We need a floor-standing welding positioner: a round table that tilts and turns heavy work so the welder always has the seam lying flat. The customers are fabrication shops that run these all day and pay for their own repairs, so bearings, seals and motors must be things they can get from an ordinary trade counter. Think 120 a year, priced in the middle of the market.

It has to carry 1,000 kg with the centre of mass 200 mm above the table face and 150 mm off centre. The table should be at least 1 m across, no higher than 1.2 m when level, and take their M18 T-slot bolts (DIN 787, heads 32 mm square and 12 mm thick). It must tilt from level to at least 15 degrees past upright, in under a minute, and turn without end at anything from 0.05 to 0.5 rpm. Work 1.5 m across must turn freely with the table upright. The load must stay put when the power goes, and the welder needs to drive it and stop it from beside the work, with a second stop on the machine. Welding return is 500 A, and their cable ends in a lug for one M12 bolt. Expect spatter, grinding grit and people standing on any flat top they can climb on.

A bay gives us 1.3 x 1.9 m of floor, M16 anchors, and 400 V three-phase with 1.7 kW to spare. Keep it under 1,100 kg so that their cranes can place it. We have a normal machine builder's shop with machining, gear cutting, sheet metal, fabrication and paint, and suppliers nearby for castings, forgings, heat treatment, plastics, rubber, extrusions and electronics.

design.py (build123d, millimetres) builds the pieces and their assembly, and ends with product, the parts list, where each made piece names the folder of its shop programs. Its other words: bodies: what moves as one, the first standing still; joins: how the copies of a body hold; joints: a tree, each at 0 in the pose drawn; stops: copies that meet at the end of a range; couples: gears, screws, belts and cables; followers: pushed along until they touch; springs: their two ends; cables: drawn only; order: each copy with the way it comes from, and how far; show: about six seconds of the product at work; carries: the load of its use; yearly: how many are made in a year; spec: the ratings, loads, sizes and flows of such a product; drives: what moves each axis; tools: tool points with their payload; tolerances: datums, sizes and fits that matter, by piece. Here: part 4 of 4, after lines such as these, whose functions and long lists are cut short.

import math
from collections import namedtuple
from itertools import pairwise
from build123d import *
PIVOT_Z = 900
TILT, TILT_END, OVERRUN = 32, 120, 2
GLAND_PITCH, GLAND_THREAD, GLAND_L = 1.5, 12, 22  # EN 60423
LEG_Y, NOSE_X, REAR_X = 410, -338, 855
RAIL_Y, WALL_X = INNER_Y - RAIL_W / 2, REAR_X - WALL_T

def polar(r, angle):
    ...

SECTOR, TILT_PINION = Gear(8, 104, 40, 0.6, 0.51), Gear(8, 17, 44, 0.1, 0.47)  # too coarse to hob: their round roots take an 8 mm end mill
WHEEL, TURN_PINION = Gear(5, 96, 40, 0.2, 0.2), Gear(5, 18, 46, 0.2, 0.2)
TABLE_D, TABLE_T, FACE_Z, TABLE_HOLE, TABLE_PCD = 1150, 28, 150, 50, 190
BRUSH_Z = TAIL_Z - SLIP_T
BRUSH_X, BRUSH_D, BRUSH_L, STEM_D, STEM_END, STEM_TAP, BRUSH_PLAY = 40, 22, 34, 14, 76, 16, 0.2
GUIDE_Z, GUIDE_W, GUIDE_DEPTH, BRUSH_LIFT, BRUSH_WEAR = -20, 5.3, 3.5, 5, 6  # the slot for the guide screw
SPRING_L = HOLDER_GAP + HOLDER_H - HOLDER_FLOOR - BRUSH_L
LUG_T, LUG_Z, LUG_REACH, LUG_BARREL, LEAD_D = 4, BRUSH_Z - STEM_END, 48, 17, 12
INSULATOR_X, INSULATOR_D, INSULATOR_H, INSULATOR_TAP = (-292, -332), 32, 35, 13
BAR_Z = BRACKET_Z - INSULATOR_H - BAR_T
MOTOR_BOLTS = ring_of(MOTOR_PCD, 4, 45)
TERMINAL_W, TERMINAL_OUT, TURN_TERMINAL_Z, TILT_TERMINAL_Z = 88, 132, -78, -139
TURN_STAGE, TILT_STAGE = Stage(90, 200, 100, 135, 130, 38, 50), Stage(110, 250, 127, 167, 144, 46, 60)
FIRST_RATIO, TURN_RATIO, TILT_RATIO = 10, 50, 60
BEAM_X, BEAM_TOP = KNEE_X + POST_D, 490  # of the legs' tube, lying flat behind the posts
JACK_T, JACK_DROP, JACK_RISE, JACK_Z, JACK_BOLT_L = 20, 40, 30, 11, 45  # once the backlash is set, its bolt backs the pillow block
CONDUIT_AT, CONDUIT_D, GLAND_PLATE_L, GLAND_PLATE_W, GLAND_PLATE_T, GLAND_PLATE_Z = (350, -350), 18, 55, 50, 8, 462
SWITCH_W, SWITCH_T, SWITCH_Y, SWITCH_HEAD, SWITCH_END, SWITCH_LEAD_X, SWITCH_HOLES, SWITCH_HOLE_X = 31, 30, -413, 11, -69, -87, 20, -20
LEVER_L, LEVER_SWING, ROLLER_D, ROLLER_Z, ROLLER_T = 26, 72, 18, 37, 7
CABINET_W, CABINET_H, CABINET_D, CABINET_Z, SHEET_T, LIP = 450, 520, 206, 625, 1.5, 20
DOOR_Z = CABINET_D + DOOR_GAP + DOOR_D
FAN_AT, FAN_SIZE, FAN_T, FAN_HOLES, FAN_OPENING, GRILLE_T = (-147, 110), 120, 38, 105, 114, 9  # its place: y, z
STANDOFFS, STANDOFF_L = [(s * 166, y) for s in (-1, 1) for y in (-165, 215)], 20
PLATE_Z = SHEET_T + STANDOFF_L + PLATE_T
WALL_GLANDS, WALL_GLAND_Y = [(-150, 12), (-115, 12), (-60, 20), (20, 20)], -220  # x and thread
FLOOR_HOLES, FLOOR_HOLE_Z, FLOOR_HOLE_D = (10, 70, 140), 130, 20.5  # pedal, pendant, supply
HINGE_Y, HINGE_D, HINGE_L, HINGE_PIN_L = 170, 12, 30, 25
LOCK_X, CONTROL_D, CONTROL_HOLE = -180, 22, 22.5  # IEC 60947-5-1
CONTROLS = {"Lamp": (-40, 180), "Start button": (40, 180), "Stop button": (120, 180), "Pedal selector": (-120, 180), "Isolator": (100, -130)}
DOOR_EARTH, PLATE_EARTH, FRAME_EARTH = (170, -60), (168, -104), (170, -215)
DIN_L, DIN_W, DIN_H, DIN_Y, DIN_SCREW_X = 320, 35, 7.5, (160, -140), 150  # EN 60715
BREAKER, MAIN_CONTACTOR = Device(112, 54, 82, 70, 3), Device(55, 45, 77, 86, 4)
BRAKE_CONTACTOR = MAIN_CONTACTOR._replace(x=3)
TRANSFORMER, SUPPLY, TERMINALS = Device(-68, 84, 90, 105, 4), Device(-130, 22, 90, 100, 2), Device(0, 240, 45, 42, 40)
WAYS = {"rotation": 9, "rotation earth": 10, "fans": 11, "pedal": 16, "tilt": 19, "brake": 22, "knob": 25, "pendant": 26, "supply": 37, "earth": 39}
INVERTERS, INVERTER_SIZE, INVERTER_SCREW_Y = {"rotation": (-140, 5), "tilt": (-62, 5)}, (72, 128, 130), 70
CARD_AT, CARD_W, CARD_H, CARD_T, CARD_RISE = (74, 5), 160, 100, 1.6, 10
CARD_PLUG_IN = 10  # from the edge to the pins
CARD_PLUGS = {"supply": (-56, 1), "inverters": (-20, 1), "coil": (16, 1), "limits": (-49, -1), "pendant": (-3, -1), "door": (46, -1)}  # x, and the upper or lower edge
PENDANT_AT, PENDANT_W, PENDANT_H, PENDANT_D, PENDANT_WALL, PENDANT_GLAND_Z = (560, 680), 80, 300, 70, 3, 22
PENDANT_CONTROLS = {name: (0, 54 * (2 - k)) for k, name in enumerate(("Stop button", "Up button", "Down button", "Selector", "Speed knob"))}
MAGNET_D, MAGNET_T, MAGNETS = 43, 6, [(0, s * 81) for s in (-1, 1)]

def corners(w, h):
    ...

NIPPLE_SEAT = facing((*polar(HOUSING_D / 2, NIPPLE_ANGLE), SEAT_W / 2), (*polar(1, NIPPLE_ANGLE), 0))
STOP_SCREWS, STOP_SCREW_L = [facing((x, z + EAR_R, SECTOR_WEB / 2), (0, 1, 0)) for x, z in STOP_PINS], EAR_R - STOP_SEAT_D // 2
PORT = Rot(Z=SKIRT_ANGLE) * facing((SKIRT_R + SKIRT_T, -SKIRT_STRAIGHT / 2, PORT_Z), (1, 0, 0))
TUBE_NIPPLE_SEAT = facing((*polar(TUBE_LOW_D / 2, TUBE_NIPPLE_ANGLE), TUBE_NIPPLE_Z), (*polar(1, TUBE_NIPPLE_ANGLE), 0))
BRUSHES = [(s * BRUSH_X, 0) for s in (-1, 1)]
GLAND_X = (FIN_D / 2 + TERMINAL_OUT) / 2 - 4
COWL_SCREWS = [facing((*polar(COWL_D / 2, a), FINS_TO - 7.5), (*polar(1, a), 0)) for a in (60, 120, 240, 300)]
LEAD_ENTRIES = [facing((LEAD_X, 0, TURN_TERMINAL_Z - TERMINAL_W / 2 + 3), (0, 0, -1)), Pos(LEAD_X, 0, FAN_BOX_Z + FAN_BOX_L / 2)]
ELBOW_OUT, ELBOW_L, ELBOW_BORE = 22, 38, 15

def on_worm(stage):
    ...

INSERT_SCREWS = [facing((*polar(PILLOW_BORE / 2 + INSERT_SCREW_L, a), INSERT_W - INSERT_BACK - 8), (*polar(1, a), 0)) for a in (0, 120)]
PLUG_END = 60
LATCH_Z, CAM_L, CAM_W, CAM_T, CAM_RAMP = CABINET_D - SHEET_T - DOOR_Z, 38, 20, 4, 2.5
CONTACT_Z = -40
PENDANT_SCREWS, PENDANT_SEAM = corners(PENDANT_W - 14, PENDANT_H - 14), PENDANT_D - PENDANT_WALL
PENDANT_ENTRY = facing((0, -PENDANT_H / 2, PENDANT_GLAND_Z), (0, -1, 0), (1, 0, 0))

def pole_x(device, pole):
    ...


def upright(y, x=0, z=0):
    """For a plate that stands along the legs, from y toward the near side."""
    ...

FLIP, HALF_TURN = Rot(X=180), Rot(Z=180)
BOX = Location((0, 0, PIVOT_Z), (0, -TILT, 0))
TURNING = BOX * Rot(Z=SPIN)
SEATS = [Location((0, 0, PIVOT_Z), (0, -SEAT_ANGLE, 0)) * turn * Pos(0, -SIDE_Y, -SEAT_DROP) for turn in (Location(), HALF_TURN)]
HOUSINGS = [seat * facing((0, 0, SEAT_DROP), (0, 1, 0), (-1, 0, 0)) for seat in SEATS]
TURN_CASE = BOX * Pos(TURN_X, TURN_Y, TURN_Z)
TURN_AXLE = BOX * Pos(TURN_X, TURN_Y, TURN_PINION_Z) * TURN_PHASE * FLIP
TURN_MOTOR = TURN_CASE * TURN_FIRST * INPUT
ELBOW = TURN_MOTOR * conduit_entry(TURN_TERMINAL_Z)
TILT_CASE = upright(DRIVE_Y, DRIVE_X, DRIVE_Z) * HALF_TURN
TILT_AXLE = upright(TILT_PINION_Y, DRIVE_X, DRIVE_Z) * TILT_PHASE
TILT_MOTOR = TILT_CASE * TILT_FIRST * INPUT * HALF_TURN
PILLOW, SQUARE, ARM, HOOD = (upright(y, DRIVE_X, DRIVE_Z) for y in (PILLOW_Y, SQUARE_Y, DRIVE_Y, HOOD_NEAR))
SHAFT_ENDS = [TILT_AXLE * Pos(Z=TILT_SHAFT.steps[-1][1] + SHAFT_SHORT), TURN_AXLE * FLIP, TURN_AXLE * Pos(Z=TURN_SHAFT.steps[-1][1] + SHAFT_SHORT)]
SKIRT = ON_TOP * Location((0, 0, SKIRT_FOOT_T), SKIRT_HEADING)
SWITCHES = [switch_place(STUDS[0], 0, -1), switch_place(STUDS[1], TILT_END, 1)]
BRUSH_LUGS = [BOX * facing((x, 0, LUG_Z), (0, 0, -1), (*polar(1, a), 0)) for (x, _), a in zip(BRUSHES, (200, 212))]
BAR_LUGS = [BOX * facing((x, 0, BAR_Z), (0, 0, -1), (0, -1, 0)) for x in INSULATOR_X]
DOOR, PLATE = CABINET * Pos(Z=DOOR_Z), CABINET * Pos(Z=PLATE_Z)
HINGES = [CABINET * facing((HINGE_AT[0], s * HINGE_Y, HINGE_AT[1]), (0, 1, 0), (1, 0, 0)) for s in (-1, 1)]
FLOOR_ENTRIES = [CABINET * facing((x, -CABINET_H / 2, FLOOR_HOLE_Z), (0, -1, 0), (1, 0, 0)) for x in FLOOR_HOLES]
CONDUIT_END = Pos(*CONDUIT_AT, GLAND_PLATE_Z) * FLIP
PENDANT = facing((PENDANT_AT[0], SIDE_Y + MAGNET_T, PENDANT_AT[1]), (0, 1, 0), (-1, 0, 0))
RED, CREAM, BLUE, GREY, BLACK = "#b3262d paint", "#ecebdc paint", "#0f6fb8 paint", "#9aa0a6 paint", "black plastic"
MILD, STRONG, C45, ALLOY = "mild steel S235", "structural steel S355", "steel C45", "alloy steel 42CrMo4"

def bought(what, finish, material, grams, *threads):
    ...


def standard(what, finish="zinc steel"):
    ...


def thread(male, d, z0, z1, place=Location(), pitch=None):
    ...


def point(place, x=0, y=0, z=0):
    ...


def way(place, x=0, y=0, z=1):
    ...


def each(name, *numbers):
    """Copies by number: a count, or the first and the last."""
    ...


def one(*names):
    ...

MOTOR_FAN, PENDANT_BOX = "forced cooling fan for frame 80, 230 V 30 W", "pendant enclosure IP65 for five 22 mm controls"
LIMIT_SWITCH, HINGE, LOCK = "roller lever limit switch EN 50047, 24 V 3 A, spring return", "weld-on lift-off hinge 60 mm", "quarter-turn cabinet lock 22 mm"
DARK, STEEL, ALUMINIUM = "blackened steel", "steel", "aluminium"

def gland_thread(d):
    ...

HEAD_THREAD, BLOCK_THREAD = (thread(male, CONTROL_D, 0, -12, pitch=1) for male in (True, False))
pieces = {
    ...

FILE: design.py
    "Jack bolt": standard("ISO4017 M12x45"),
    "Jack nut": standard("ISO4032 M12"),
    "Hood screw": standard("ISO4762 M6x16"),
    "Foot screw": standard("ISO4762 M6x20", DARK),
    "Motor bolt": standard("ISO4017 M10x25", DARK),
    "Cowl screw": standard("ISO7380 M4x20"),
    "End plate screw": standard("ISO10642 M8x25", DARK),
    "Switch screw": standard("ISO4762 M4x40"),
    "Switch nut": standard("ISO10511 M4"),
    "Cap screw": standard("ISO10642 M5x16", DARK),
    "Stud screw": standard("ISO4762 M6x35", DARK),
    "Sector screw": bought("ISO10642 M16x50", DARK, STEEL, 90, thread(True, 16, -10, -50)),
    "Stop screw": standard(f"ISO4026 M8x{STOP_SCREW_L}", DARK),
    "Sector dowel": standard("ISO2338 16x50", STEEL),
    "Reducer washer": standard("ISO7089 M10", DARK),
    "Reducer screw": standard("ISO4762 M10x35", DARK),
    "Tube screw": standard("ISO4762 M10x35", DARK),
    "Cover screw": standard("ISO4762 M6x25", DARK),
    "Wheel screw": standard("ISO10642 M8x40", DARK),
    "Wheel dowel": standard("ISO2338 12x50", STEEL),
    "Table screw": standard("ISO4762 M12x60", DARK),
    "Slip ring screw": standard("ISO10642 M5x20"),
    "Guide screw": standard("ISO4762 M5x16"),
    "Holder washer": standard("ISO7089 M8"),
    "Holder screw": standard("ISO4762 M8x120"),
    "Brush bolt": standard("ISO4017 M8x16"),
    "Insulator washer": standard("ISO7089 M10", DARK),
    "Insulator bolt": standard("ISO4017 M10x25", DARK),
    "Return bolt": standard("ISO4017 M12x30", DARK),
    "Return washer": standard("ISO7089 M12", DARK),
    "Return nut": standard("ISO4032 M12", DARK),
    "Backplate screw": standard("ISO4762 M8x12"),
    "Panel screw": standard("ISO4762 M4x6"),
    "Card screw": standard("ISO4762 M3x6"),
    "Fan screw": standard("ISO10642 M4x55", DARK),
    "Grille screw": standard("ISO10642 M4x20", DARK),
    "Fan nut": standard("ISO10511 M4"),
    "Pendant screw": standard("ISO7380 M4x12"),
    "Earth screw": standard("ISO4762 M6x12"),
    "Earth nut": standard("ISO4032 M6"),
    "Frame earth washer": standard("ISO7089 M8"),
    "Frame earth screw": standard("ISO4762 M8x12"),
    "Brush lug": bought("cable lug 50 mm2 M8", "copper", "copper", 40),
    "Lug": bought("cable lug 50 mm2 M10", "copper", "copper", 40),
    "Insulator": bought("busbar standoff insulator 35 mm M10", "#8e1f22 plastic", "bakelite", 55, thread(False, 10, 0, INSULATOR_TAP), thread(False, 10, INSULATOR_H, INSULATOR_H - INSULATOR_TAP)),
    "Limit switch": bought(LIMIT_SWITCH, "#d8b21c plastic", "PA6-GF30", 70),
    "Switch lever": bought(LIMIT_SWITCH, STEEL, STEEL, 12),
    "Standoff": bought("hexagon standoff M8 x 20, male-female", "zinc steel", STEEL, 20, thread(True, 8, 0, -10), thread(False, 8, STANDOFF_L, 0.3 * STANDOFF_L)),
    "Card standoff": bought("hexagon standoff M3 x 10, male-female", "brass", "brass", 2, thread(True, 3, 0, -5), thread(False, 3, CARD_RISE, 0.3 * CARD_RISE)),
    "DIN rail": bought("top-hat rail EN 60715 35 x 7.5", "zinc steel", STEEL, 110),
    "Breaker": bought("circuit breaker 3-pole 400 V C10, rail clip", "white plastic", "PA6 V0", 330),
    "Contactor": bought("contactor 3-pole 400 V 25 A, coil 24 V 5 W, auxiliary contacts, rail clip", "#55585c plastic", "PA6 V0", 500),
    "Power supply": bought("power supply 230 V to 24 V 1 A, fused, rail clip", "#3a6ea8 plastic", "PC V0", 190),
    "Terminal strip": bought(f"terminal strip {TERMINALS.poles}-way 400 V 24 A with earth terminals, rail clip", "#b8b8b0 plastic", "PA6 V0", 260),
    "Inverter": bought("vector inverter 400 V 0.75 kW 2.5 A with torque limit, motor protection and brake relay", BLACK, "PC-ABS V0", 1100),
    "Transformer": bought("control transformer 400 V to 230 V 160 VA, fused, rail clip", "#4a4a48 paint", STEEL, 2900),
    "Cabinet fan": bought("axial fan 120 x 38, 230 V 20 W", BLACK, ALUMINIUM, 500),
    "Grille": bought("fan grille 120 mm with filter pocket", BLACK, "ABS V0", 45),
    "Filter mat": bought("filter mat G3, 116 x 6", "#3c3c3c rubber", "foam", 2),
    "Door gasket": bought("self-adhesive sealing strip 12 x 6, closed-cell EPDM foam", "black rubber", "foam", 20),
    "Small gland": bought("cable gland M12 x 1.5", BLACK, "PA6", 5, gland_thread(12)),
    "Gland": bought("cable gland M20 x 1.5", BLACK, "PA6", 12, gland_thread(20)),
    "Conduit gland": bought("conduit gland M25 x 1.5", BLACK, "PA6", 18, gland_thread(25)),
    "Socket": bought("keyed panel socket 14-pin M20, 24 V 5 A", "zinc steel", "zinc", 30, gland_thread(20), thread(True, 20, 14, 3, pitch=1)),
    "Pendant plug": bought("keyed cable plug 14-pin M20, 24 V 5 A", "zinc steel", "zinc", 45, thread(False, 20, 4, 14, pitch=1)),
    "Pendant gland": bought("cable gland M20 x 1.5 for 10 mm cable", BLACK, "PA6", 12, gland_thread(20)),
    "Pendant case": bought(PENDANT_BOX, "#d8b21c plastic", "PC", 420, *(thread(False, 4, PENDANT_SEAM, PENDANT_SEAM - 12, Pos(x, y)) for x, y in PENDANT_SCREWS)),
    "Pendant lid": bought(PENDANT_BOX, "#d8b21c plastic", "PC", 80),
    "Magnet": bought("rubber-coated pot magnet 43 mm, M4, 85 N", "black rubber", "neodymium", 30, thread(False, 4, 0, -MAGNET_T)),
    "Magnet screw": standard("ISO7380 M4x8"),
    "Socket cap": bought("screw cap for an M20 socket", "zinc steel", "zinc", 15, thread(False, 20, 4, 14, pitch=1)),
    "Port plug": bought("blanking plug M20 x 1.5", "brass", "brass", 25, gland_thread(20)),
    "Gland nut": bought("gland locknut M20 x 1.5", BLACK, "PA6", 3, thread(False, 20, 0, 5, pitch=GLAND_PITCH)),
    "Hinge pin": bought(HINGE, CREAM, MILD, 35),
    "Hinge eye": bought(HINGE, CREAM, MILD, 25),
    "Lock body": bought(LOCK, BLACK, "zinc", 45, thread(True, CONTROL_D, 0, -12, pitch=GLAND_PITCH)),
    "Lock bolt": bought(LOCK, "zinc steel", STEEL, 20, thread(False, 6, LATCH_Z - CAM_T, LATCH_Z + 9)),
    "Lock cam": bought("ramped cam for a cabinet lock, 38 mm", "zinc steel", STEEL, 12),
    "Cam screw": standard("ISO4762 M6x10"),
    "Lock nut": bought("lock fixing nut M22 x 1.5", "zinc steel", STEEL, 10, thread(False, CONTROL_D, 0, 5, pitch=GLAND_PITCH)),
    "Lamp": bought("pilot lamp 22 mm, LED 24 V 0.5 W", "white plastic", "PC", 25, HEAD_THREAD),
    "Start button": bought("push button 22 mm, 24 V 3 A", "green plastic", "PA6", 30, HEAD_THREAD),
    "Tilt button": bought("push button 22 mm, spring return, 24 V 3 A", BLACK, "PA6", 30, HEAD_THREAD),
    "Stop button": bought("emergency stop button 22 mm, latching, 24 V 3 A", "red plastic", "PA6", 50, HEAD_THREAD),
    "Selector": bought("three-position selector switch 22 mm, 24 V 3 A", BLACK, "PA6", 35, HEAD_THREAD),
    "Pedal selector": bought("two-position selector switch 22 mm, 24 V 3 A", BLACK, "PA6", 35, HEAD_THREAD),
    "Speed knob": bought("potentiometer 22 mm with dial, 10 kilohm", BLACK, "PA6", 30, HEAD_THREAD),
    "Isolator handle": bought("isolator handle 22 mm, lockable", "red plastic", "PA6", 50, HEAD_THREAD),
    "Control nut": bought("fixing nut M22 x 1", "zinc steel", STEEL, 10, thread(False, CONTROL_D, 0, 5, pitch=1)),
    "Isolator": bought("isolator switch 3-pole 400 V 25 A", "#55585c plastic", "PA6 V0", 130, BLOCK_THREAD),
}

X, Y, Z = [1, 0, 0], [0, 1, 0], [0, 0, 1]
UP, SEAT_UP = way(BOX), way(SEATS[0])


def back(direction):
    return [-v for v in direction]


def put(names, direction, travel):
    return {"put": names, "from": direction, "travel": travel}


def led(names, *path):
    return {"put": names, "path": list(path)}


def both_sides(name, count, travel, inward=False):
    """The near half of the copies, then the far half."""
    near, far = (Y, back(Y)) if inward else (back(Y), Y)
    return [put(each(name, count // 2), near, travel), put(each(name, count // 2 + 1, count), far, travel)]


def group(name, steps, direction, travel):
    return [{"group": name, "steps": steps}, put([f"@{name}"], direction, travel)]


def pinion_steps(drive, axle):
    """The keys go into the shaft, and the pinion goes on hot."""
    return [put(one(f"{drive} pinion key", f"{drive} wheel key"), way(axle, 1, 0, 0), 20), put(one(f"{drive} pinion"), way(axle, z=-1), 130)]


def end_plate_steps(number):
    out = way(SHAFT_ENDS[number - 1])
    return [put([f"End plate-{number}"], out, 20), put([f"End plate screw-{number}"], out, 30)]


def gear_motor_steps(drive, motor, engine, first):
    return [{"put": one(f"{drive} reducer", f"{drive} input worm", f"{drive} middle shaft", f"{drive} worm wheel")},
            *(put(unit, way(motor, z=-1), 60) for unit in engine),
            *(put([f"Cowl screw-{first + k}"], way(motor * screw), 22) for k, screw in enumerate(COWL_SCREWS)),
            *(led([f"Motor bolt-{first + k}"], way(motor, z=-25.5), way(motor, 2 * x, 2 * y, 0)) for k, (x, y) in enumerate(MOTOR_BOLTS))]


def insert_steps(name, place, direction, first):
    return [put(one(name, f"{name} ring"), direction, 260), *(put([f"Insert screw-{first + k}"], way(place * screw), 80) for k, screw in enumerate(INSERT_SCREWS))]


FRAME_STEPS = [
    {"put": each("End pad", 4) + each("Middle pad", 2)}, put(each("Leg", 2), Z, 50), put(each("Nose cap", 2), back(X), 160), put(each("End cap", 2), X, 20),
    put(each("Cross member", 2), Z, 160), put(one("Side plate", "Far side plate"), Z, 50), put(each("Post", 2), back(X), 100), put(each("Strut", 2), back(X), 120),
    put(each("Bearing pad", 2), SEAT_UP, 40), put(one("Drive beam"), Z, 520), put(one("Pedestal"), Z, 420), put(one("Jack block"), Z, 420),
    put(one("Nip plate", "Arm lug", "Gland plate"), back(X), 400),
    put(one("Rear wall"), X, 30), put(each("Switch bracket", 2), Y, 60), *both_sides("Top rail", 2, 60, inward=True), put(one("Rear rail"), Z, 30),
    *both_sides("Front eye", 2, 30), put(each("Rear eye", 2), [1, 0, 1], 60),
]
TILT_AXLE_STEPS = [{"put": one("Tilt shaft")}, *insert_steps("Pillow block", PILLOW, back(Y), 1), *pinion_steps("Tilt", TILT_AXLE), *insert_steps("Flange bearing", SQUARE, Y, 3)]
TILT_DRIVE_STEPS = [*gear_motor_steps("Tilt", TILT_MOTOR, [one("Tilt stator", "Tilt rotor", "Tilt brake")], 1), put(one("Torque arm"), Y, 20), put(each("Arm screw", 4), Y, 30)]
TURN_DRIVE_STEPS = [*gear_motor_steps("Rotation", TURN_MOTOR, [one("Rotation stator", "Rotation rotor", "Rating plate"), one("Motor fan", "Fan box gasket", "Fan box")], 5),
                    *(led([f"Lead gland-{k + 1}"], way(TURN_MOTOR * entry, z=GLAND_THREAD + 5), way(TURN_MOTOR, -60, 0, 0)) for k, entry in enumerate(LEAD_ENTRIES)),
                    *group("rotation axle", [{"put": one("Rotation shaft")}, *pinion_steps("Rotation", TURN_AXLE), *end_plate_steps(2)], way(TURN_AXLE, z=-1), 220), *end_plate_steps(3)]
DOWN = back(UP)
BOX_STEPS = [
    {"put": one("Box top")}, put(one("Front web", "Rear web", "Box rib"), DOWN, 30), put(one("Box floor"), DOWN, 40),
    put(one("Near box side"), back(Y), 30), put(one("Far box side"), Y, 30), *both_sides("Trunnion", 2, 30), put(one("Terminal bracket"), way(BOX, -1, 0, 0), 50),
    *group("bearing tube", [{"put": one("Bearing tube")}, put(one("Upper cup", "Upper cone"), UP, 60), put(one("Upper seal"), UP, 20),
                            put(["Grease nipple-3"], way(BOX * TUBE_NIPPLE_SEAT), 15)], UP, 260),
    put(each("Tube screw", 8), UP, 50),
    *group("rotation drive", [*TURN_DRIVE_STEPS, put(one("Conduit elbow"), way(ELBOW), 15)], DOWN, 300), put(each("Reducer washer", 4), UP, 10), put(each("Reducer screw", 4), UP, 50),
    # A sleeve backs the upper cone from below while the spindle is pressed through it.
    *group("spindle", [{"put": one("Spindle")}, put(one("Spindle flange"), UP, 40), put(one("Gear wheel"), DOWN, 300), put(each("Wheel screw", 2), UP, 50), put(each("Wheel dowel", 2), UP, 50)], UP, 300),
    put(one("Lower cup", "Lower cone"), DOWN, 70), put(one("Lock washer"), DOWN, 45), put(one("Locknut"), DOWN, 45),
    *group("bearing cover", [{"put": one("Bearing cover")}, put(one("Lower seal"), DOWN, 15)], DOWN, 35), put(each("Cover screw", 4), DOWN, 35),
    put(one("Slip ring"), DOWN, 15), put(each("Slip ring screw", 4), DOWN, 30),
    *group("brush gear", [{"put": one("Brush holder")}, put(each("Brush spring", 2), UP, 60), put(each("Brush", 2), UP, 100), put(each("Guide screw", 2), Y, 20)], DOWN, 40),
    put(each("Spacer", 2), Y, 60), put(each("Holder washer", 2), DOWN, 10), put(each("Holder screw", 2), DOWN, 130), put(each("Brush lug", 2), DOWN, 30), put(each("Brush bolt", 2), DOWN, 25),
    put(each("Insulator", 2), DOWN, 30), put(each("Insulator washer", 2), UP, 10), put(each("Insulator bolt", 2), UP, 30), put(one("Terminal bar"), DOWN, 30), put(each("Lug", 2), DOWN, 30),
    put(each("Insulator washer", 3, 4), DOWN, 10), put(each("Insulator bolt", 3, 4), DOWN, 30), put(one("Return bolt"), UP, 35), put(one("Return washer"), DOWN, 25), put(one("Return nut"), DOWN, 25),
    *group("gear guard", [{"put": one("Gear guard")}, put(one("Guard lid"), UP, 10), put(each("Guard foot", 4), DOWN, 10),
                          put(one("Port plug"), way(SKIRT * PORT), 15), put(["Gland nut-5"], way(SKIRT * PORT, z=-1), 15)], UP, 110), put(each("Foot screw", 4), UP, 100),
    put(each("Stud", 2), back(Y), 10), put(each("Stud screw", 2), back(Y), 60),
    *group("sector", [{"put": one("Sector")}, put(each("Stop pin", 2), Y, 40), put(each("Stop screw", 2), UP, 25)], Y, 120), put(each("Sector screw", 6), Y, 60), put(each("Sector dowel", 2), Y, 60),
    put(one("Sector guard"), way(BOX, -1, 0, 1), 30), put(each("Guard screw", 2), UP, 20),
    *(step for k, out in ((1, back(Y)), (2, Y)) for step in group(f"housing {k}", [
        {"put": [f"Trunnion housing-{k}"]}, put([f"Bush-{k}"], back(out), 70), put([f"Grease nipple-{k}"], way(HOUSINGS[k - 1] * NIPPLE_SEAT), 15)], out, 80)),
    *both_sides("Trunnion cap", 2, 15), *both_sides("Cap screw", 6, 25),
]
HEADS = one("Lamp", "Start button", "Stop button", "Pedal selector", "Isolator handle")
RAIL_GEAR = [*one("Breaker"), *each("Contactor", 2), *one("Transformer", "Power supply")]
SHELL_STEPS = [
    {"put": one("Cabinet shell")}, put(one("Cabinet top"), Z, 30), put(one("Cabinet roof"), Z, 30), *both_sides("Roof end", 2, 30), put(one("Cabinet bottom"), back(Z), 30), put(each("Hinge pin", 2), Y, 20),
    put(one("Cabinet fan"), Y, 50), *both_sides("Filter mat", 2, 20), *both_sides("Grille", 2, 20), put(each("Fan screw", 4), back(Y), 70), put(each("Fan nut", 4), Y, 15),
    put(each("Grille screw", 4), Y, 25), led(each("Fan nut", 5, 8), [0, -40, 0], [200, 0, 0]),
    put(each("Socket", 2) + ["Gland-3"], back(Z), 25), put(each("Gland nut", 3), Z, 20),
]
PANEL_STEPS = [
    {"put": one("Backplate")}, put(["Earth screw-2"], back(X), 20), put(["Earth nut-2"], X, 20), put(each("DIN rail", 2) + each("Inverter", 2), X, 20),
    put(each("Panel screw", 8), X, 150), *(put([name], back(Y), 330) for name in RAIL_GEAR + one("Terminal strip")),
    put(each("Card standoff", 4), X, 15), put(one("Logic card"), X, 140), put(each("Card screw", 4), X, 15),
]
DOOR_STEPS = [
    {"put": one("Door")}, put(each("Hinge eye", 2), Y, 20), put(one("Door gasket"), back(X), 25), put(one("Lock body", "Lock bolt"), X, 40),
    put(one("Lock nut"), back(X), 35), put(one("Lock cam"), back(X), 10), put(one("Cam screw"), back(X), 20),
    put(HEADS, X, 20), put(each("Control nut", 4) + one("Isolator"), back(X), 50), put(["Earth screw-1"], X, 20), put(["Earth nut-1"], back(X), 20),
]
PENDANT_STEPS = [
    {"put": one("Pendant case")}, put(each("Magnet", 2), back(Y), 10), put(each("Magnet screw", 2), Y, 80), put(one("Pendant gland"), back(Z), 20), led(["Gland nut-4"], [0, 0, 15], [0, 70, 0]),
    *group("pendant front", [{"put": one("Pendant lid")}, put(["Stop button-2", *each("Tilt button", 2), *one("Selector", "Speed knob")], Y, 50),
                             put(each("Control nut", 5, 9), back(Y), 50)], Y, 50), put(each("Pendant screw", 4), Y, 20),
]
order = [
    *FRAME_STEPS,
    {"group": "tilt axle", "steps": TILT_AXLE_STEPS}, led(["@tilt axle"], [0, 0, JACK_RISE + 5], [45, 0, 0], [0, -45, 0], [0, 0, 400]),
    put(each("Pillow washer", 2), Z, 20), put(each("Pillow bolt", 2), Z, 60), put(each("Flange washer", 4), Y, 10), put(each("Flange bolt", 4), Y, 60),
    *(led([f"Flange nut-{k + 1}"], [0, -17, 0], [x, 0, z], [0, -25, 0], [0, 0, 450]) for k, (x, z) in enumerate(corners(90, 60))),
    *group("jack screw", [{"put": one("Jack bolt")}, put(one("Jack nut"), back(X), 40)], X, 30),
    {"group": "hood", "steps": [{"put": one("Hood stand")}, put(one("Hood"), Y, 20), put(one("Hood cheek"), Y, 20)]}, led(["@hood"], [200, 0, 0], [0, -20, 0], [0, 0, 450]),
    put(each("Hood screw", 2), Z, 30),
    {"group": "tilt drive", "steps": TILT_DRIVE_STEPS}, led(["@tilt drive"], [0, -175, 0], [25, 0, 0], [0, 0, 750]), *end_plate_steps(1),
    put(["Arm washer-1"], Y, 10), led(one("Arm bolt"), [0, 72, 0], [-100, 0, 0]), put(["Arm washer-2"], back(Y), 30), put(one("Arm nut"), back(Y), 30),
    *(put([f"Limit switch-{k}", f"Switch lever-{k}"], Y, 50) for k in (1, 2)), put(each("Switch screw", 4), Y, 50),
    *(led([f"Switch nut-{k + 1}"], [0, -8, 0], way(SWITCHES[k // 2], 65, -18 if k < 2 else 18, 0), [0, 120, 0], [0, 0, 300]) for k in range(4)),
    led(each("Small gland", 2) + each("Gland", 2), [-65, 0, 0], [0, -60, 0], [0, 0, 550]), led(one("Conduit gland"), [0, 0, -20], [-500, 0, 0]),
    put(each("Housing key", 2), SEAT_UP, 10), *group("tilt box", BOX_STEPS, SEAT_UP, 900), put(each("Housing washer", 4), SEAT_UP, 30), put(each("Housing screw", 4), SEAT_UP, 60),
    *group("deck", [{"put": one("Deck")}, put(each("Deck rib", 3), back(Z), 10), put(one("Deck beam"), back(Z), 50)], Z, 70), put(each("Deck screw", 8), Z, 20),
    put(one("Table"), UP, 30), put(each("Table screw", 12), UP, 75),
    *group("cabinet", SHELL_STEPS, X, 50), put(each("Standoff", 4), X, 230), put(one("Frame earth washer"), X, 230), put(one("Frame earth screw"), X, 230),
    *group("panel", PANEL_STEPS, X, 220), put(each("Backplate screw", 4), X, 210),
    {"group": "door", "steps": DOOR_STEPS}, {**led(["@door"], [0, 0, HINGE_PIN_L + 2], [80, 0, 0]), "turn": {"at": point(HINGES[0]), "axis": way(HINGES[0]), "angle": 90}},
    *group("pendant", PENDANT_STEPS, Y, 60), put(one("Pendant plug", "Socket cap"), back(Z), 20),
]


def joined(how, *pairs):
    return [[a, b, how] for a, b in pairs]


def sided(*pairs):
    return [(f"{a}-{k}", f"{b}-{k}") for a, b in pairs for k in (1, 2)]


def to_one(name, *others):
    return [(other, f"{name}-1") for other in others]


SIDES = one("Side plate", "Far side plate")

joins = [
    # MAG fillet welds; the cabinet's corners and hinges, the guards and the deck's ribs are TIG or stitch welded
    *joined("weld", *sided(("Nose cap", "Leg"), ("End cap", "Leg"), ("Middle pad", "Leg"), ("Post", "Leg"), ("Strut", "Post"), ("Bearing pad", "Strut")),
            *((f"{name}-{k + 1}", side) for name in ("Leg", "Post", "Strut", "Bearing pad", "Top rail", "Front eye") for k, side in enumerate(SIDES)),
            *((f"End pad-{k}", f"Leg-{(k + 1) // 2}") for k in range(1, 5)), *((member, leg) for member in each("Cross member", 2) for leg in each("Leg", 2)),
            *to_one("Rear wall", *SIDES, "Rear rail-1", "Rear eye-2"), *to_one("Drive beam", *SIDES, *each("Post", 2), *one("Pedestal", "Nip plate", "Arm lug", "Gland plate")),
            ("Jack block-1", "Pedestal-1"), *to_one("Hood", "Hood stand-1", "Hood cheek-1"), *to_one("Side plate", "Rear eye-1", *each("Switch bracket", 2))),
    *joined("weld", *to_one("Deck", *each("Deck rib", 3), "Deck beam-1"), *to_one("Deck beam", *each("Deck rib", 3)), *to_one("Gear guard", "Guard lid-1", *each("Guard foot", 4))),
    *joined("weld", *to_one("Box top", *one("Near box side", "Far box side", "Front web", "Rear web", "Box rib")),
            *to_one("Box floor", *one("Front web", "Box rib", "Far box side")),
            *to_one("Near box side", *one("Front web", "Rear web", "Trunnion")), *to_one("Far box side", *one("Front web", "Rear web"), "Trunnion-2"), ("Terminal bracket-1", "Front web-1"),
            ("Spindle flange-1", "Spindle-1")),
    *joined("weld", *to_one("Cabinet shell", *one("Cabinet top", "Cabinet bottom"), *each("Hinge pin", 2)), *to_one("Door", *each("Hinge eye", 2)),
            ("Cabinet roof-1", "Cabinet top-1"), *to_one("Cabinet roof", *each("Roof end", 2))),
    *joined("press", *sided(("Bush", "Trunnion housing")), *sided(("Housing key", "Bearing pad")), *((f"{drive} pinion-1", f"{drive} shaft-1") for drive in ("Tilt", "Rotation")),
            *to_one("Sector", *each("Sector dowel", 2), *each("Stop pin", 2)), *to_one("Spindle flange", *each("Wheel dowel", 2)), ("Upper cone-1", "Spindle-1"),
            *to_one("Bearing tube", *one("Upper cup", "Lower cup", "Upper seal")), ("Lower seal-1", "Bearing cover-1")),
    # Medium thread locker; every other screw on the box and the table gets it too, and is listed by its thread alone
    *joined("glue", ("End plate screw-1", "Tilt shaft-1"), *to_one("Rotation shaft", *each("End plate screw", 2, 3))),
    *joined("glue", ("Door gasket-1", "Door-1")), *joined("magnet", *to_one("Far side plate", *each("Magnet", 2))),
    *joined("clamp", *to_one("DIN rail", *RAIL_GEAR), ("Terminal strip-1", "DIN rail-2")),
]

bodies = {
    "frame": one("Leg"),
    "box": [*one("Near box side", "Far box side", "Box top", "Front web", "Rear web", "Box rib", "Box floor", "Terminal bracket", "Gear guard", "Guard lid", "Port plug", "Sector", "Sector guard",
                 "Rotation reducer", "Rotation stator", "Rating plate", "Motor fan", "Fan box gasket", "Fan box", "Conduit elbow", "Bearing tube", "Upper cup", "Lower cup", "Upper seal", "Lower seal",
                 "Bearing cover", "Brush holder", "Terminal bar", "Return bolt", "Return washer", "Return nut"),
            *(copy for name in ("Trunnion", "Trunnion cap", "Stud", "Stud screw", "Sector dowel", "Guard screw", "Brush spring", "Guide screw", "Spacer",
                               "Holder washer", "Holder screw", "Insulator", "Stop pin", "Stop screw", "Lead gland") for copy in each(name, 2)),
            *each("Cap screw", 6), *each("Sector screw", 6), *each("Motor bolt", 5, 8), *each("Cowl screw", 5, 8), *each("Reducer washer", 4), *each("Reducer screw", 4), *each("Tube screw", 8), *each("Cover screw", 4),
            *each("Lug", 2), *each("Insulator washer", 4), *each("Insulator bolt", 4), *each("Guard foot", 4), *each("Foot screw", 4), "Gland nut-5", "Grease nipple-3"],
    "table": [*one("Table", "Spindle", "Spindle flange", "Gear wheel", "Upper cone", "Lower cone", "Lock washer", "Locknut", "Slip ring"),
              *each("Wheel screw", 2), *each("Wheel dowel", 2), *each("Table screw", 12), *each("Slip ring screw", 4)],
    **{f"{drive.lower()} {body}": copies_of for drive, ends, more in (("Tilt", (1, 1), [*one("Pillow block ring", "Flange bearing ring"), *each("Insert screw", 4)]), ("Rotation", (2, 3), [])) for body, copies_of in (
        ("pinion", [*one(*(f"{drive} {part}" for part in ("pinion", "shaft", "worm wheel", "pinion key", "wheel key"))), *each("End plate", *ends), *each("End plate screw", *ends), *more]),
        ("middle shaft", one(f"{drive} middle shaft")), ("rotor", one(f"{drive} rotor", f"{drive} input worm")))},
    **{f"brush {k}": [f"Brush-{k}", f"Brush lug-{k}", f"Brush bolt-{k}"] for k in (1, 2)},
    "level lever": ["Switch lever-1"],
    "end lever": ["Switch lever-2"],
    "door": [*one("Door", "Door gasket", "Lock body", "Lock nut", "Isolator", "Earth screw", "Earth nut"), *each("Hinge eye", 2), *HEADS, *each("Control nut", 4)],
    "latch": one("Lock bolt", "Lock cam", "Cam screw"),
}


def joint(name, kind, on, moves, place, **more):
    return {"name": name, "type": kind, "on": on, "moves": moves, "at": point(place), "axis": way(place), **more}


DRIVE_TRAINS = (("Tilt", "frame", TILT_CASE, TILT_STAGE, TILT_MOTOR, TILT_RATIO, "Sector-1", SECTOR.teeth / TILT_PINION.teeth),
                ("Rotation", "box", TURN_CASE, TURN_STAGE, TURN_MOTOR, TURN_RATIO, "Gear wheel-1", WHEEL.teeth / TURN_PINION.teeth))
TILT_RANGE = [-OVERRUN - TILT, TILT_END + OVERRUN - TILT]
joints = [joint("tilt", "hinge", "frame", "box", upright(0, 0, PIVOT_Z), range=TILT_RANGE), joint("rotation", "hinge", "box", "table", BOX)]
couples = []
for drive, carrier, case, stage, motor, ratio, wheel, spur in DRIVE_TRAINS:
    axis = drive.lower()
    joints += [joint(f"{axis} {body}", "hinge", carrier, f"{axis} {body}", place) for body, place in (("pinion", case), ("middle shaft", case * on_worm(stage)), ("rotor", motor))]
    couples += [{"follows": f"{axis} pinion", "drive": axis, "ratio": -spur, "between": [f"{drive} pinion-1", wheel]},
                {"follows": f"{axis} middle shaft", "drive": f"{axis} pinion", "ratio": ratio, "between": one(f"{drive} middle shaft", f"{drive} worm wheel"), "unit": True},
                {"follows": f"{axis} rotor", "drive": f"{axis} middle shaft", "ratio": FIRST_RATIO, "between": one(f"{drive} input worm", f"{drive} middle shaft"), "unit": True}]
joints += [
    *(joint(f"brush {k}", "slide", "box", f"brush {k}", BOX * Pos(*BRUSHES[k - 1], BRUSH_Z + GUIDE_Z), range=[-BRUSH_LIFT, 0]) for k in (1, 2)),
    *(joint(f"{name} switch", "hinge", "frame", f"{name} lever", place * Pos(Z=SWITCH_T) * turn, range=[0, LEVER_SWING]) for name, place, turn in zip(("level", "end"), SWITCHES, (FLIP, Location()))),
    joint("door", "hinge", "frame", "door", HINGES[0], range=[0, 211], lifts_off=True, holds_by="hand"),
    joint("lock", "hinge", "door", "latch", DOOR * Pos(X=LOCK_X), range=[-90, 0]),
]


# Cables

def laid(d, body, frame, *points):
    """Points with their directions along straight runs, whose corners are bent at a little over three diameters."""
    points = [Vector(p) for p in points]
    runs = [(b - a).normalized() for a, b in zip(points, points[1:])]
    marks = [(points[0], runs[0])]
    for corner, before, after in zip(points[1:], runs, runs[1:]):
        reach = 3.2 * d * math.tan(math.radians(before.get_angle(after)) / 2)
        marks += [(corner - before * reach, before), (corner + after * reach, after)]
    return [[body, point(frame, *p), way(frame, *run)] for p, run in [*marks, (points[-1], runs[-1])]]


def cable(d, finish, *runs):
    return {"d": d, "finish": f"{finish} rubber", "through": [mark for run in runs for mark in run]}


def pole(device, number, side, z):
    return device.x + pole_x(device, number), DIN_Y[device is TERMINALS] + side * device.height / 2, z


def plug(name):
    x, side = CARD_PLUGS[name]
    return CARD_AT[0] + x, CARD_AT[1] + side * (CARD_H / 2 - CARD_PLUG_IN), CARD_RISE + CARD_T + 4


def panel_wire(d, finish, start, end, *turns):
    """It runs level with the backplate: to a height y, across to an x, to a height again and so on."""
    points = [start]
    for k, value in enumerate(turns):
        points.append((value, points[-1][1], start[2]) if k % 2 else (points[-1][0], value, start[2]))
    return cable(d, finish, laid(d, "frame", PLATE, *points, (end[0], points[-1][1], start[2]), end))


def from_wall(number, d, terminal, *points):
    """From the frame through a gland of the rear wall to the terminal strip."""
    x, (tx, ty, tz) = WALL_GLANDS[number][0], pole(TERMINALS, terminal, -1, 24)
    y = CABINET_Z + WALL_GLAND_Y
    return laid(d, "frame", Location(), *points, (WALL_X - 90, x, y), (REAR_X + PLATE_Z + tz, x, y), (REAR_X + PLATE_Z + tz, tx, CABINET_Z + ty))


def on_door(name, x=0, y=0):
    return CONTROLS[name][0] + x, CONTROLS[name][1] + y, CONTACT_Z - SHEET_T


DOOR_SAG = 80


def to_door(d, finish, name, x, start, y, z):
    """A loop hangs on the hinge side, for the door's swing."""
    end = on_door(name, x)
    behind = end[2] - 4 * d
    bottom = point(PLATE, 178, min(y, end[1]) - DOOR_SAG, (z + DOOR_Z + behind - PLATE_Z) / 2)
    return cable(d, finish, laid(d, "frame", PLATE, start, (start[0], y, start[2]), (196, y, start[2]), (196, y, z), (196, y - 4 * d, z)),
                 [["frame", bottom, way(PLATE, -0.8, 0, 0.6)]],
                 laid(d, "door", DOOR, (160, end[1] - 4 * d, behind), (160, end[1], behind), (end[0], end[1], behind), end))


def link(body, frame, a, b):
    """From the back of one control to that of the next."""
    start, end = (a[0] - 5, a[1], CONTACT_Z - SHEET_T), (b[0] + 5, b[1], CONTACT_Z - SHEET_T)
    return cable(3, "blue", laid(3, body, frame, start, (*start[:2], start[2] - 14), (*end[:2], end[2] - 14), end))


def loose(body, points, first, last):
    """A free loop through the points; first and last are the directions at its ends."""
    points = [Vector(p) for p in points]
    runs = [Vector(first), *((b - a).normalized() for a, b in zip(points, points[2:])), Vector(last)]
    return [[body, list(p), list(run)] for p, run in zip(points, runs)]


# The conduit hangs free between elbow and gland, with slack for the whole tilt; its points are tied to the nearer body
LOOP_TOP, LOOP = [(0, -132, 467), (0.2, -0.22, -1)], [(192, -298, 178), (268, -322, 210), (318, -335, 278), (345, -348, 360)]
LUG_MOUTH, CARD_Z, EARTH_X = (26, 0, LUG_BARREL / 2), plug("supply")[2], pole_x(TERMINALS, WAYS["earth"])
TILT_GLAND = point(TILT_MOTOR, -GLAND_X, 3 - TERMINAL_W / 2 - 20, TILT_TERMINAL_Z)
SWITCH_LEADS = [point(switch, SWITCH_LEAD_X, 0, SWITCH_T / 2) for switch in SWITCHES]


def inverter(axis, x, side, z):
    return INVERTERS[axis][0] + x, INVERTERS[axis][1] + side * INVERTER_SIZE[1] / 2, z


def return_lead(k, y, drop):
    start, end = BAR_LUGS[k], BRUSH_LUGS[k]
    x = INSULATOR_X[k]
    return cable(LEAD_D, "black", [["box", point(start, *LUG_MOUTH), way(start, 1, 0, 0)]],
                 laid(LEAD_D, "box", BOX, (x, -LUG_REACH, BAR_Z - LUG_BARREL / 2), (x, y, BAR_Z - LUG_BARREL / 2), (-272, y, drop), (-150, -40 * k - 38, drop)),
                 [[f"brush {k + 1}", point(end, x, 0, LUG_BARREL / 2), way(end, -1, 0, 0)] for x in (LUG_REACH + 10, LUG_MOUTH[0])])


CONDUIT_WAY = [*(["box", point(ELBOW, x, 0, ELBOW_OUT), way(ELBOW, 1, 0, 0)] for x in (ELBOW_L - 20, ELBOW_L + 10)), ["box", *map(list, LOOP_TOP)],
               *loose("frame", LOOP, (0.9, -0.43, 0), (0.17, -0.06, 1)), *(["frame", point(CONDUIT_END, z=z), Z] for z in (GLAND_L + 8, -GLAND_THREAD))]


def motor_way(terminal):
    """From the rotation motor's terminal box, stripped to its cores in the elbow, through the conduit to the terminal strip."""
    return [*(["box", point(ELBOW, z=z), way(ELBOW)] for z in (-GLAND_THREAD - 2, 4)), *CONDUIT_WAY[:-1],
            *from_wall(2, 12, terminal, point(CONDUIT_END, z=-GLAND_THREAD), (*CONDUIT_AT, BEAM_TOP + 50), (600, -250, BEAM_TOP + 50),
                       (660, WALL_GLANDS[2][0], CABINET_Z + WALL_GLAND_Y))]


def pendant_way():
    """From the speed knob through the gland, in three turns on the floor, to the plug under the cabinet."""
    (x, y, z), (u, v, w), r = point(PENDANT * PENDANT_ENTRY), point(FLOOR_ENTRIES[1], z=PLUG_END), 190
    turns = [["frame", point(Pos(x + 2 * r, y + 2 * r, 5 + a / 32), *polar(r, a - 90)), way(Rot(Z=a), 1, 0, 0)] for a in range(0, 1081, 45)]
    return [*laid(10, "frame", Location(), (x, y, z + PENDANT_H / 2 + PENDANT_CONTROLS["Speed knob"][1]), (x, y, 220), (x + 30, y + r, 5), (x + r, y + r, 5)), *turns,
            *laid(10, "frame", Location(), (x + 2.5 * r, y + r, 30), (u, y + r, 5), (u, v, 5), (u, v, w))]


# Rails and loads
#   400 V 3~, 10 A: supply gland > terminal strip > door isolator > breaker > main contactor
#     > rotation inverter (2.5 A) > terminal strip > conduit > rotation motor (0.75 kW, 2 A), 7 x 1.5 mm2
#     > tilt inverter (2.5 A) > terminal strip > tilt motor (0.75 kW, 2 A), 7 x 1.5 mm2
#     > brake contactor > terminal strip > two cores of that cable > the brake's rectifier; the brake sets whenever this contactor drops
#     The inverters set each motor's direction, whatever the order of the supply's phases. They limit its torque to what its reducer is
#     rated for at an efficiency of 0.4: 4.6 N m (90%) for the tilt and 2.7 N m (53%) for the rotation.
#   230 V, 0.7 A: breaker > transformer > cabinet fan (20 W), rotation motor's fan (30 W, through the conduit), power supply
#   24 V, 1 A: power supply > logic card > main contactor's coil (0.2 A), lamp, both inverters' direction inputs
#     Both stop buttons, on the door and on the pendant, lie in series ahead of all else; either drops the main contactor.
#     Start passes through the break contacts of all four motion relays, so it works only with every control at rest.
#     The tilt runs only while a pendant button is held; each limit switch breaks its own direction.
#     The rotation selector is fed through the pedal, or through the pedal selector that bridges it.
#     The speed knob goes through the pendant's cable and the terminal strip to the rotation inverter.
#     The tilt inverter's brake relay switches the brake contactor's coil (0.2 A) once the motor has torque.
#   Welding return, 500 A: table > spindle > slip ring, under conductive paste > two brushes > two 50 mm2 leads > terminal bar
#   Earth: supply > terminal strip > backplate stud > door stud; terminal strip > screw through cabinet and frame; a core to each motor and fan
#   The cores of a cable or loom (1 mm2 for power in the cabinet) are one line, which ends on one of their terminals
cables = [
    cable(CONDUIT_D, "black", CONDUIT_WAY),
    cable(12, "black", motor_way(WAYS["rotation"])),
    cable(12, "black", from_wall(3, 12, WAYS["tilt"], TILT_GLAND, (TILT_GLAND[0], 20, TILT_GLAND[2]), (660, 20, TILT_GLAND[2]))),
    *(cable(6, "grey", from_wall(k, 6, 2 * k, SWITCH_LEADS[k], point(SWITCHES[k], SWITCH_LEAD_X - 40, 0, SWITCH_T / 2), (430, -420, 800 - 170 * k), (640, -420, 700 - 100 * k), (700, -300, 480 - 30 * k))) for k in (0, 1)),
    cable(10, "black", laid(10, "box", TURN_MOTOR, *(point(entry, z=-GLAND_THREAD - 2) for entry in LEAD_ENTRIES))),
    return_lead(0, -92, -272), return_lead(1, -92, -286),
    # Power, in the cabinet
    cable(12, "black", laid(12, "frame", PLATE, *((x, y, z - PLATE_Z) for x, y, z in ((FLOOR_HOLES[2], -CABINET_H / 2 - GLAND_L, FLOOR_HOLE_Z), (FLOOR_HOLES[2], -222, FLOOR_HOLE_Z))),
                            (105, -205, 24), pole(TERMINALS, WAYS["supply"], -1, 24))),
    to_door(7, "black", "Isolator", 12, pole(TERMINALS, WAYS["supply"], 1, 30), -88, 90),
    to_door(7, "black", "Isolator", -12, pole(BREAKER, 1, -1, 48), 92, 100),
    panel_wire(5, "black", pole(BREAKER, 1, 1, 30), pole(MAIN_CONTACTOR, 2, 1, 30), 222),
    panel_wire(5, "black", pole(MAIN_CONTACTOR, 2, -1, 56), inverter("rotation", 0, 1, 56), 96),
    panel_wire(5, "black", pole(MAIN_CONTACTOR, 1, -1, 44), inverter("tilt", 0, 1, 44), 96),
    panel_wire(4, "black", pole(MAIN_CONTACTOR, 0, -1, 30), pole(BRAKE_CONTACTOR, 2, -1, 30), 104),
    panel_wire(5, "black", inverter("rotation", 0, -1, 24), pole(TERMINALS, WAYS["rotation"], 1, 24), -98),
    panel_wire(5, "black", inverter("tilt", 0, -1, 30), pole(TERMINALS, WAYS["tilt"], 1, 30), -92),
    panel_wire(4, "black", pole(BRAKE_CONTACTOR, 0, -1, 38), pole(TERMINALS, WAYS["brake"], 1, 38), -100),
    panel_wire(4, "black", pole(BREAKER, 2, 1, 20), pole(TRANSFORMER, 3, 1, 20), 222),
    panel_wire(3, "red", pole(TRANSFORMER, 0, 1, 66), pole(SUPPLY, 1, 1, 66), 218),
    panel_wire(3, "red", pole(TRANSFORMER, 3, -1, 36), pole(TERMINALS, WAYS["fans"], 1, 36), 86, -15, -78),
    *(cable(3, colour, laid(3, "frame", PLATE, pole(TERMINALS, n, -1, z), (pole_x(TERMINALS, n), -196, z), (-170, -196, z), (-170, FAN_AT[0] + 45, z),
                            (SHEET_T + FAN_T - CABINET_W / 2, FAN_AT[0] + 45, z))) for n, (colour, z) in enumerate((("red", 34), ("blue", 38), ("green", 30)), WAYS["fans"])),
    # Control
    panel_wire(3, "blue", pole(SUPPLY, 1, -1, CARD_Z), plug("supply"), 92),
    *(panel_wire(3, "blue", inverter(axis, 26, 1, CARD_Z + 8), plug("inverters"), 82) for axis in INVERTERS),
    panel_wire(3, "blue", plug("coil"), pole(MAIN_CONTACTOR, 3, -1, CARD_Z), 92),
    panel_wire(3, "blue", inverter("tilt", 14, 1, 24), pole(BRAKE_CONTACTOR, 3, -1, 24), 100),
    panel_wire(3, "blue", pole(MAIN_CONTACTOR, 3, 1, CARD_Z), pole(BRAKE_CONTACTOR, 3, 1, CARD_Z), 212),
    panel_wire(4, "blue", plug("limits"), pole(TERMINALS, 1, 1, CARD_Z), -86),
    panel_wire(4, "blue", plug("pendant"), pole(TERMINALS, WAYS["pendant"], 1, CARD_Z), -86),
    panel_wire(4, "grey", pole(TERMINALS, WAYS["knob"], 1, 22), inverter("rotation", 20, -1, 22), -76),
    *(cable(4, "blue", laid(4, "frame", PLATE, (x, GLAND_THREAD + 6 - CABINET_H / 2, FLOOR_HOLE_Z - PLATE_Z), (x, -205, FLOOR_HOLE_Z - PLATE_Z),
                            (pole(TERMINALS, n, -1, 30)[0], -195, 30), pole(TERMINALS, n, -1, 30))) for x, n in zip(FLOOR_HOLES, (WAYS["pedal"], WAYS["pendant"]))),
    to_door(5, "blue", "Stop button", 5, plug("door"), -68, 110),
    to_door(4, "blue", "Pedal selector", 5, plug("door"), -76, 80),
    *(link("door", DOOR, CONTROLS[a], CONTROLS[b]) for a, b in (("Stop button", "Start button"), ("Start button", "Lamp"), ("Lamp", "Pedal selector"))),
    cable(10, "black", pendant_way()),
    *(link("frame", PENDANT * Pos(Z=PENDANT_D), *pair) for pair in pairwise([*PENDANT_CONTROLS.values(), PENDANT_CONTROLS["Stop button"]])),
    # Earth; the rotation motor's core lies in its cable and conduit
    cable(3, "green", motor_way(WAYS["rotation earth"])),
    cable(3, "green", laid(3, "frame", PLATE, pole(TERMINALS, WAYS["earth"], 1, 12), (EARTH_X, -104, 12), (145, -104, 12), (PLATE_EARTH[0] - 5, PLATE_EARTH[1], 4))),
    cable(3, "green", laid(3, "frame", PLATE, (*PLATE_EARTH, 10), (*PLATE_EARTH, 60)), [["frame", point(PLATE, 185, PLATE_EARTH[1] - DOOR_SAG, 120), X]],
          laid(3, "door", DOOR, (*DOOR_EARTH, -30), (*DOOR_EARTH, -12))),
    cable(3, "green", laid(3, "frame", PLATE, pole(TERMINALS, WAYS["earth"], -1, 12), (EARTH_X, FRAME_EARTH[1], 12), (135, FRAME_EARTH[1], 12), (FRAME_EARTH[0] - 7, FRAME_EARTH[1], 4 - PLATE_Z))),
]

PAYLOAD_KG, PAYLOAD_AT = 1000, point(TURNING, 150, 0, FACE_Z + 200)
MOTOR_RPM = 1400

product = {
    "name": "Tilt-and-rotate welding positioner, 1000 kg",
    "yearly": 120,
    "pieces": pieces,
    "bodies": bodies,
    "joins": joins,
    "joints": joints,
    "stops": [{"joint": "tilt", "at": at, "between": [pin, "Far side plate-1"]} for at, pin in zip(TILT_RANGE, each("Stop pin", 2))],
    "couples": couples,
    "followers": [*({"joint": f"brush {k}", "between": [f"Brush-{k}", "Slip ring-1"], "toward": 1} for k in (1, 2)),
                  *({"joint": f"{name} switch", "between": [f"Switch lever-{k}", f"Stud-{k}"], "toward": -1} for k, name in ((1, "level"), (2, "end")))],
    "springs": [{"copy": f"Brush spring-{k}", "from": ["box", point(BOX, *BRUSHES[k - 1], BRUSH_Z - BRUSH_L - SPRING_L)],
                 "to": [f"brush {k}", point(BOX, *BRUSHES[k - 1], BRUSH_Z - BRUSH_L)]} for k in (1, 2)],
    "drives": [{"joint": axis, "by": one(f"{axis.title()} stator", f"{axis.title()} rotor"), "rated": rated, "peak": peak,
                "speed": round(6 * MOTOR_RPM / (FIRST_RATIO * train[5] * train[7]), 2), "brake": brake}
               for axis, rated, peak, brake, train in zip(("tilt", "rotation"), (4800, 1900), (6300, 2700), (True, False), DRIVE_TRAINS)],
    "tools": [{"on": "Table-1", "at": PAYLOAD_AT, "payload_kg": PAYLOAD_KG}],
    "carries": [{"on": ["Table-1"], "newtons": 9.81 * PAYLOAD_KG}],
    "cables": cables,
    "order": order,
    # Each gear is screwed on and checked for run-out; its dowel holes are then reamed through both pieces.
    "tolerances": {"together": [["Sector", "Far box side"], ["Gear wheel", "Spindle flange"]]},
    "show": [{"move": {"tilt": -TILT}, "seconds": 1}, {"move": {"tilt": 45 - TILT, "rotation": 90}, "seconds": 1.2},
             {"move": {"rotation": 270}, "seconds": 1.5, "steady": True}, {"move": {"tilt": TILT_END - TILT, "rotation": 360}, "seconds": 1.5},
             {"move": {"tilt": 0}, "seconds": 1.3}],
    "spec": {"grams": 900000, "volts": 400, "watts": 1700, "loads": [{"joint": "tilt", "newton_metres": 4100}, {"joint": "rotation", "newton_metres": 1470}]},
}
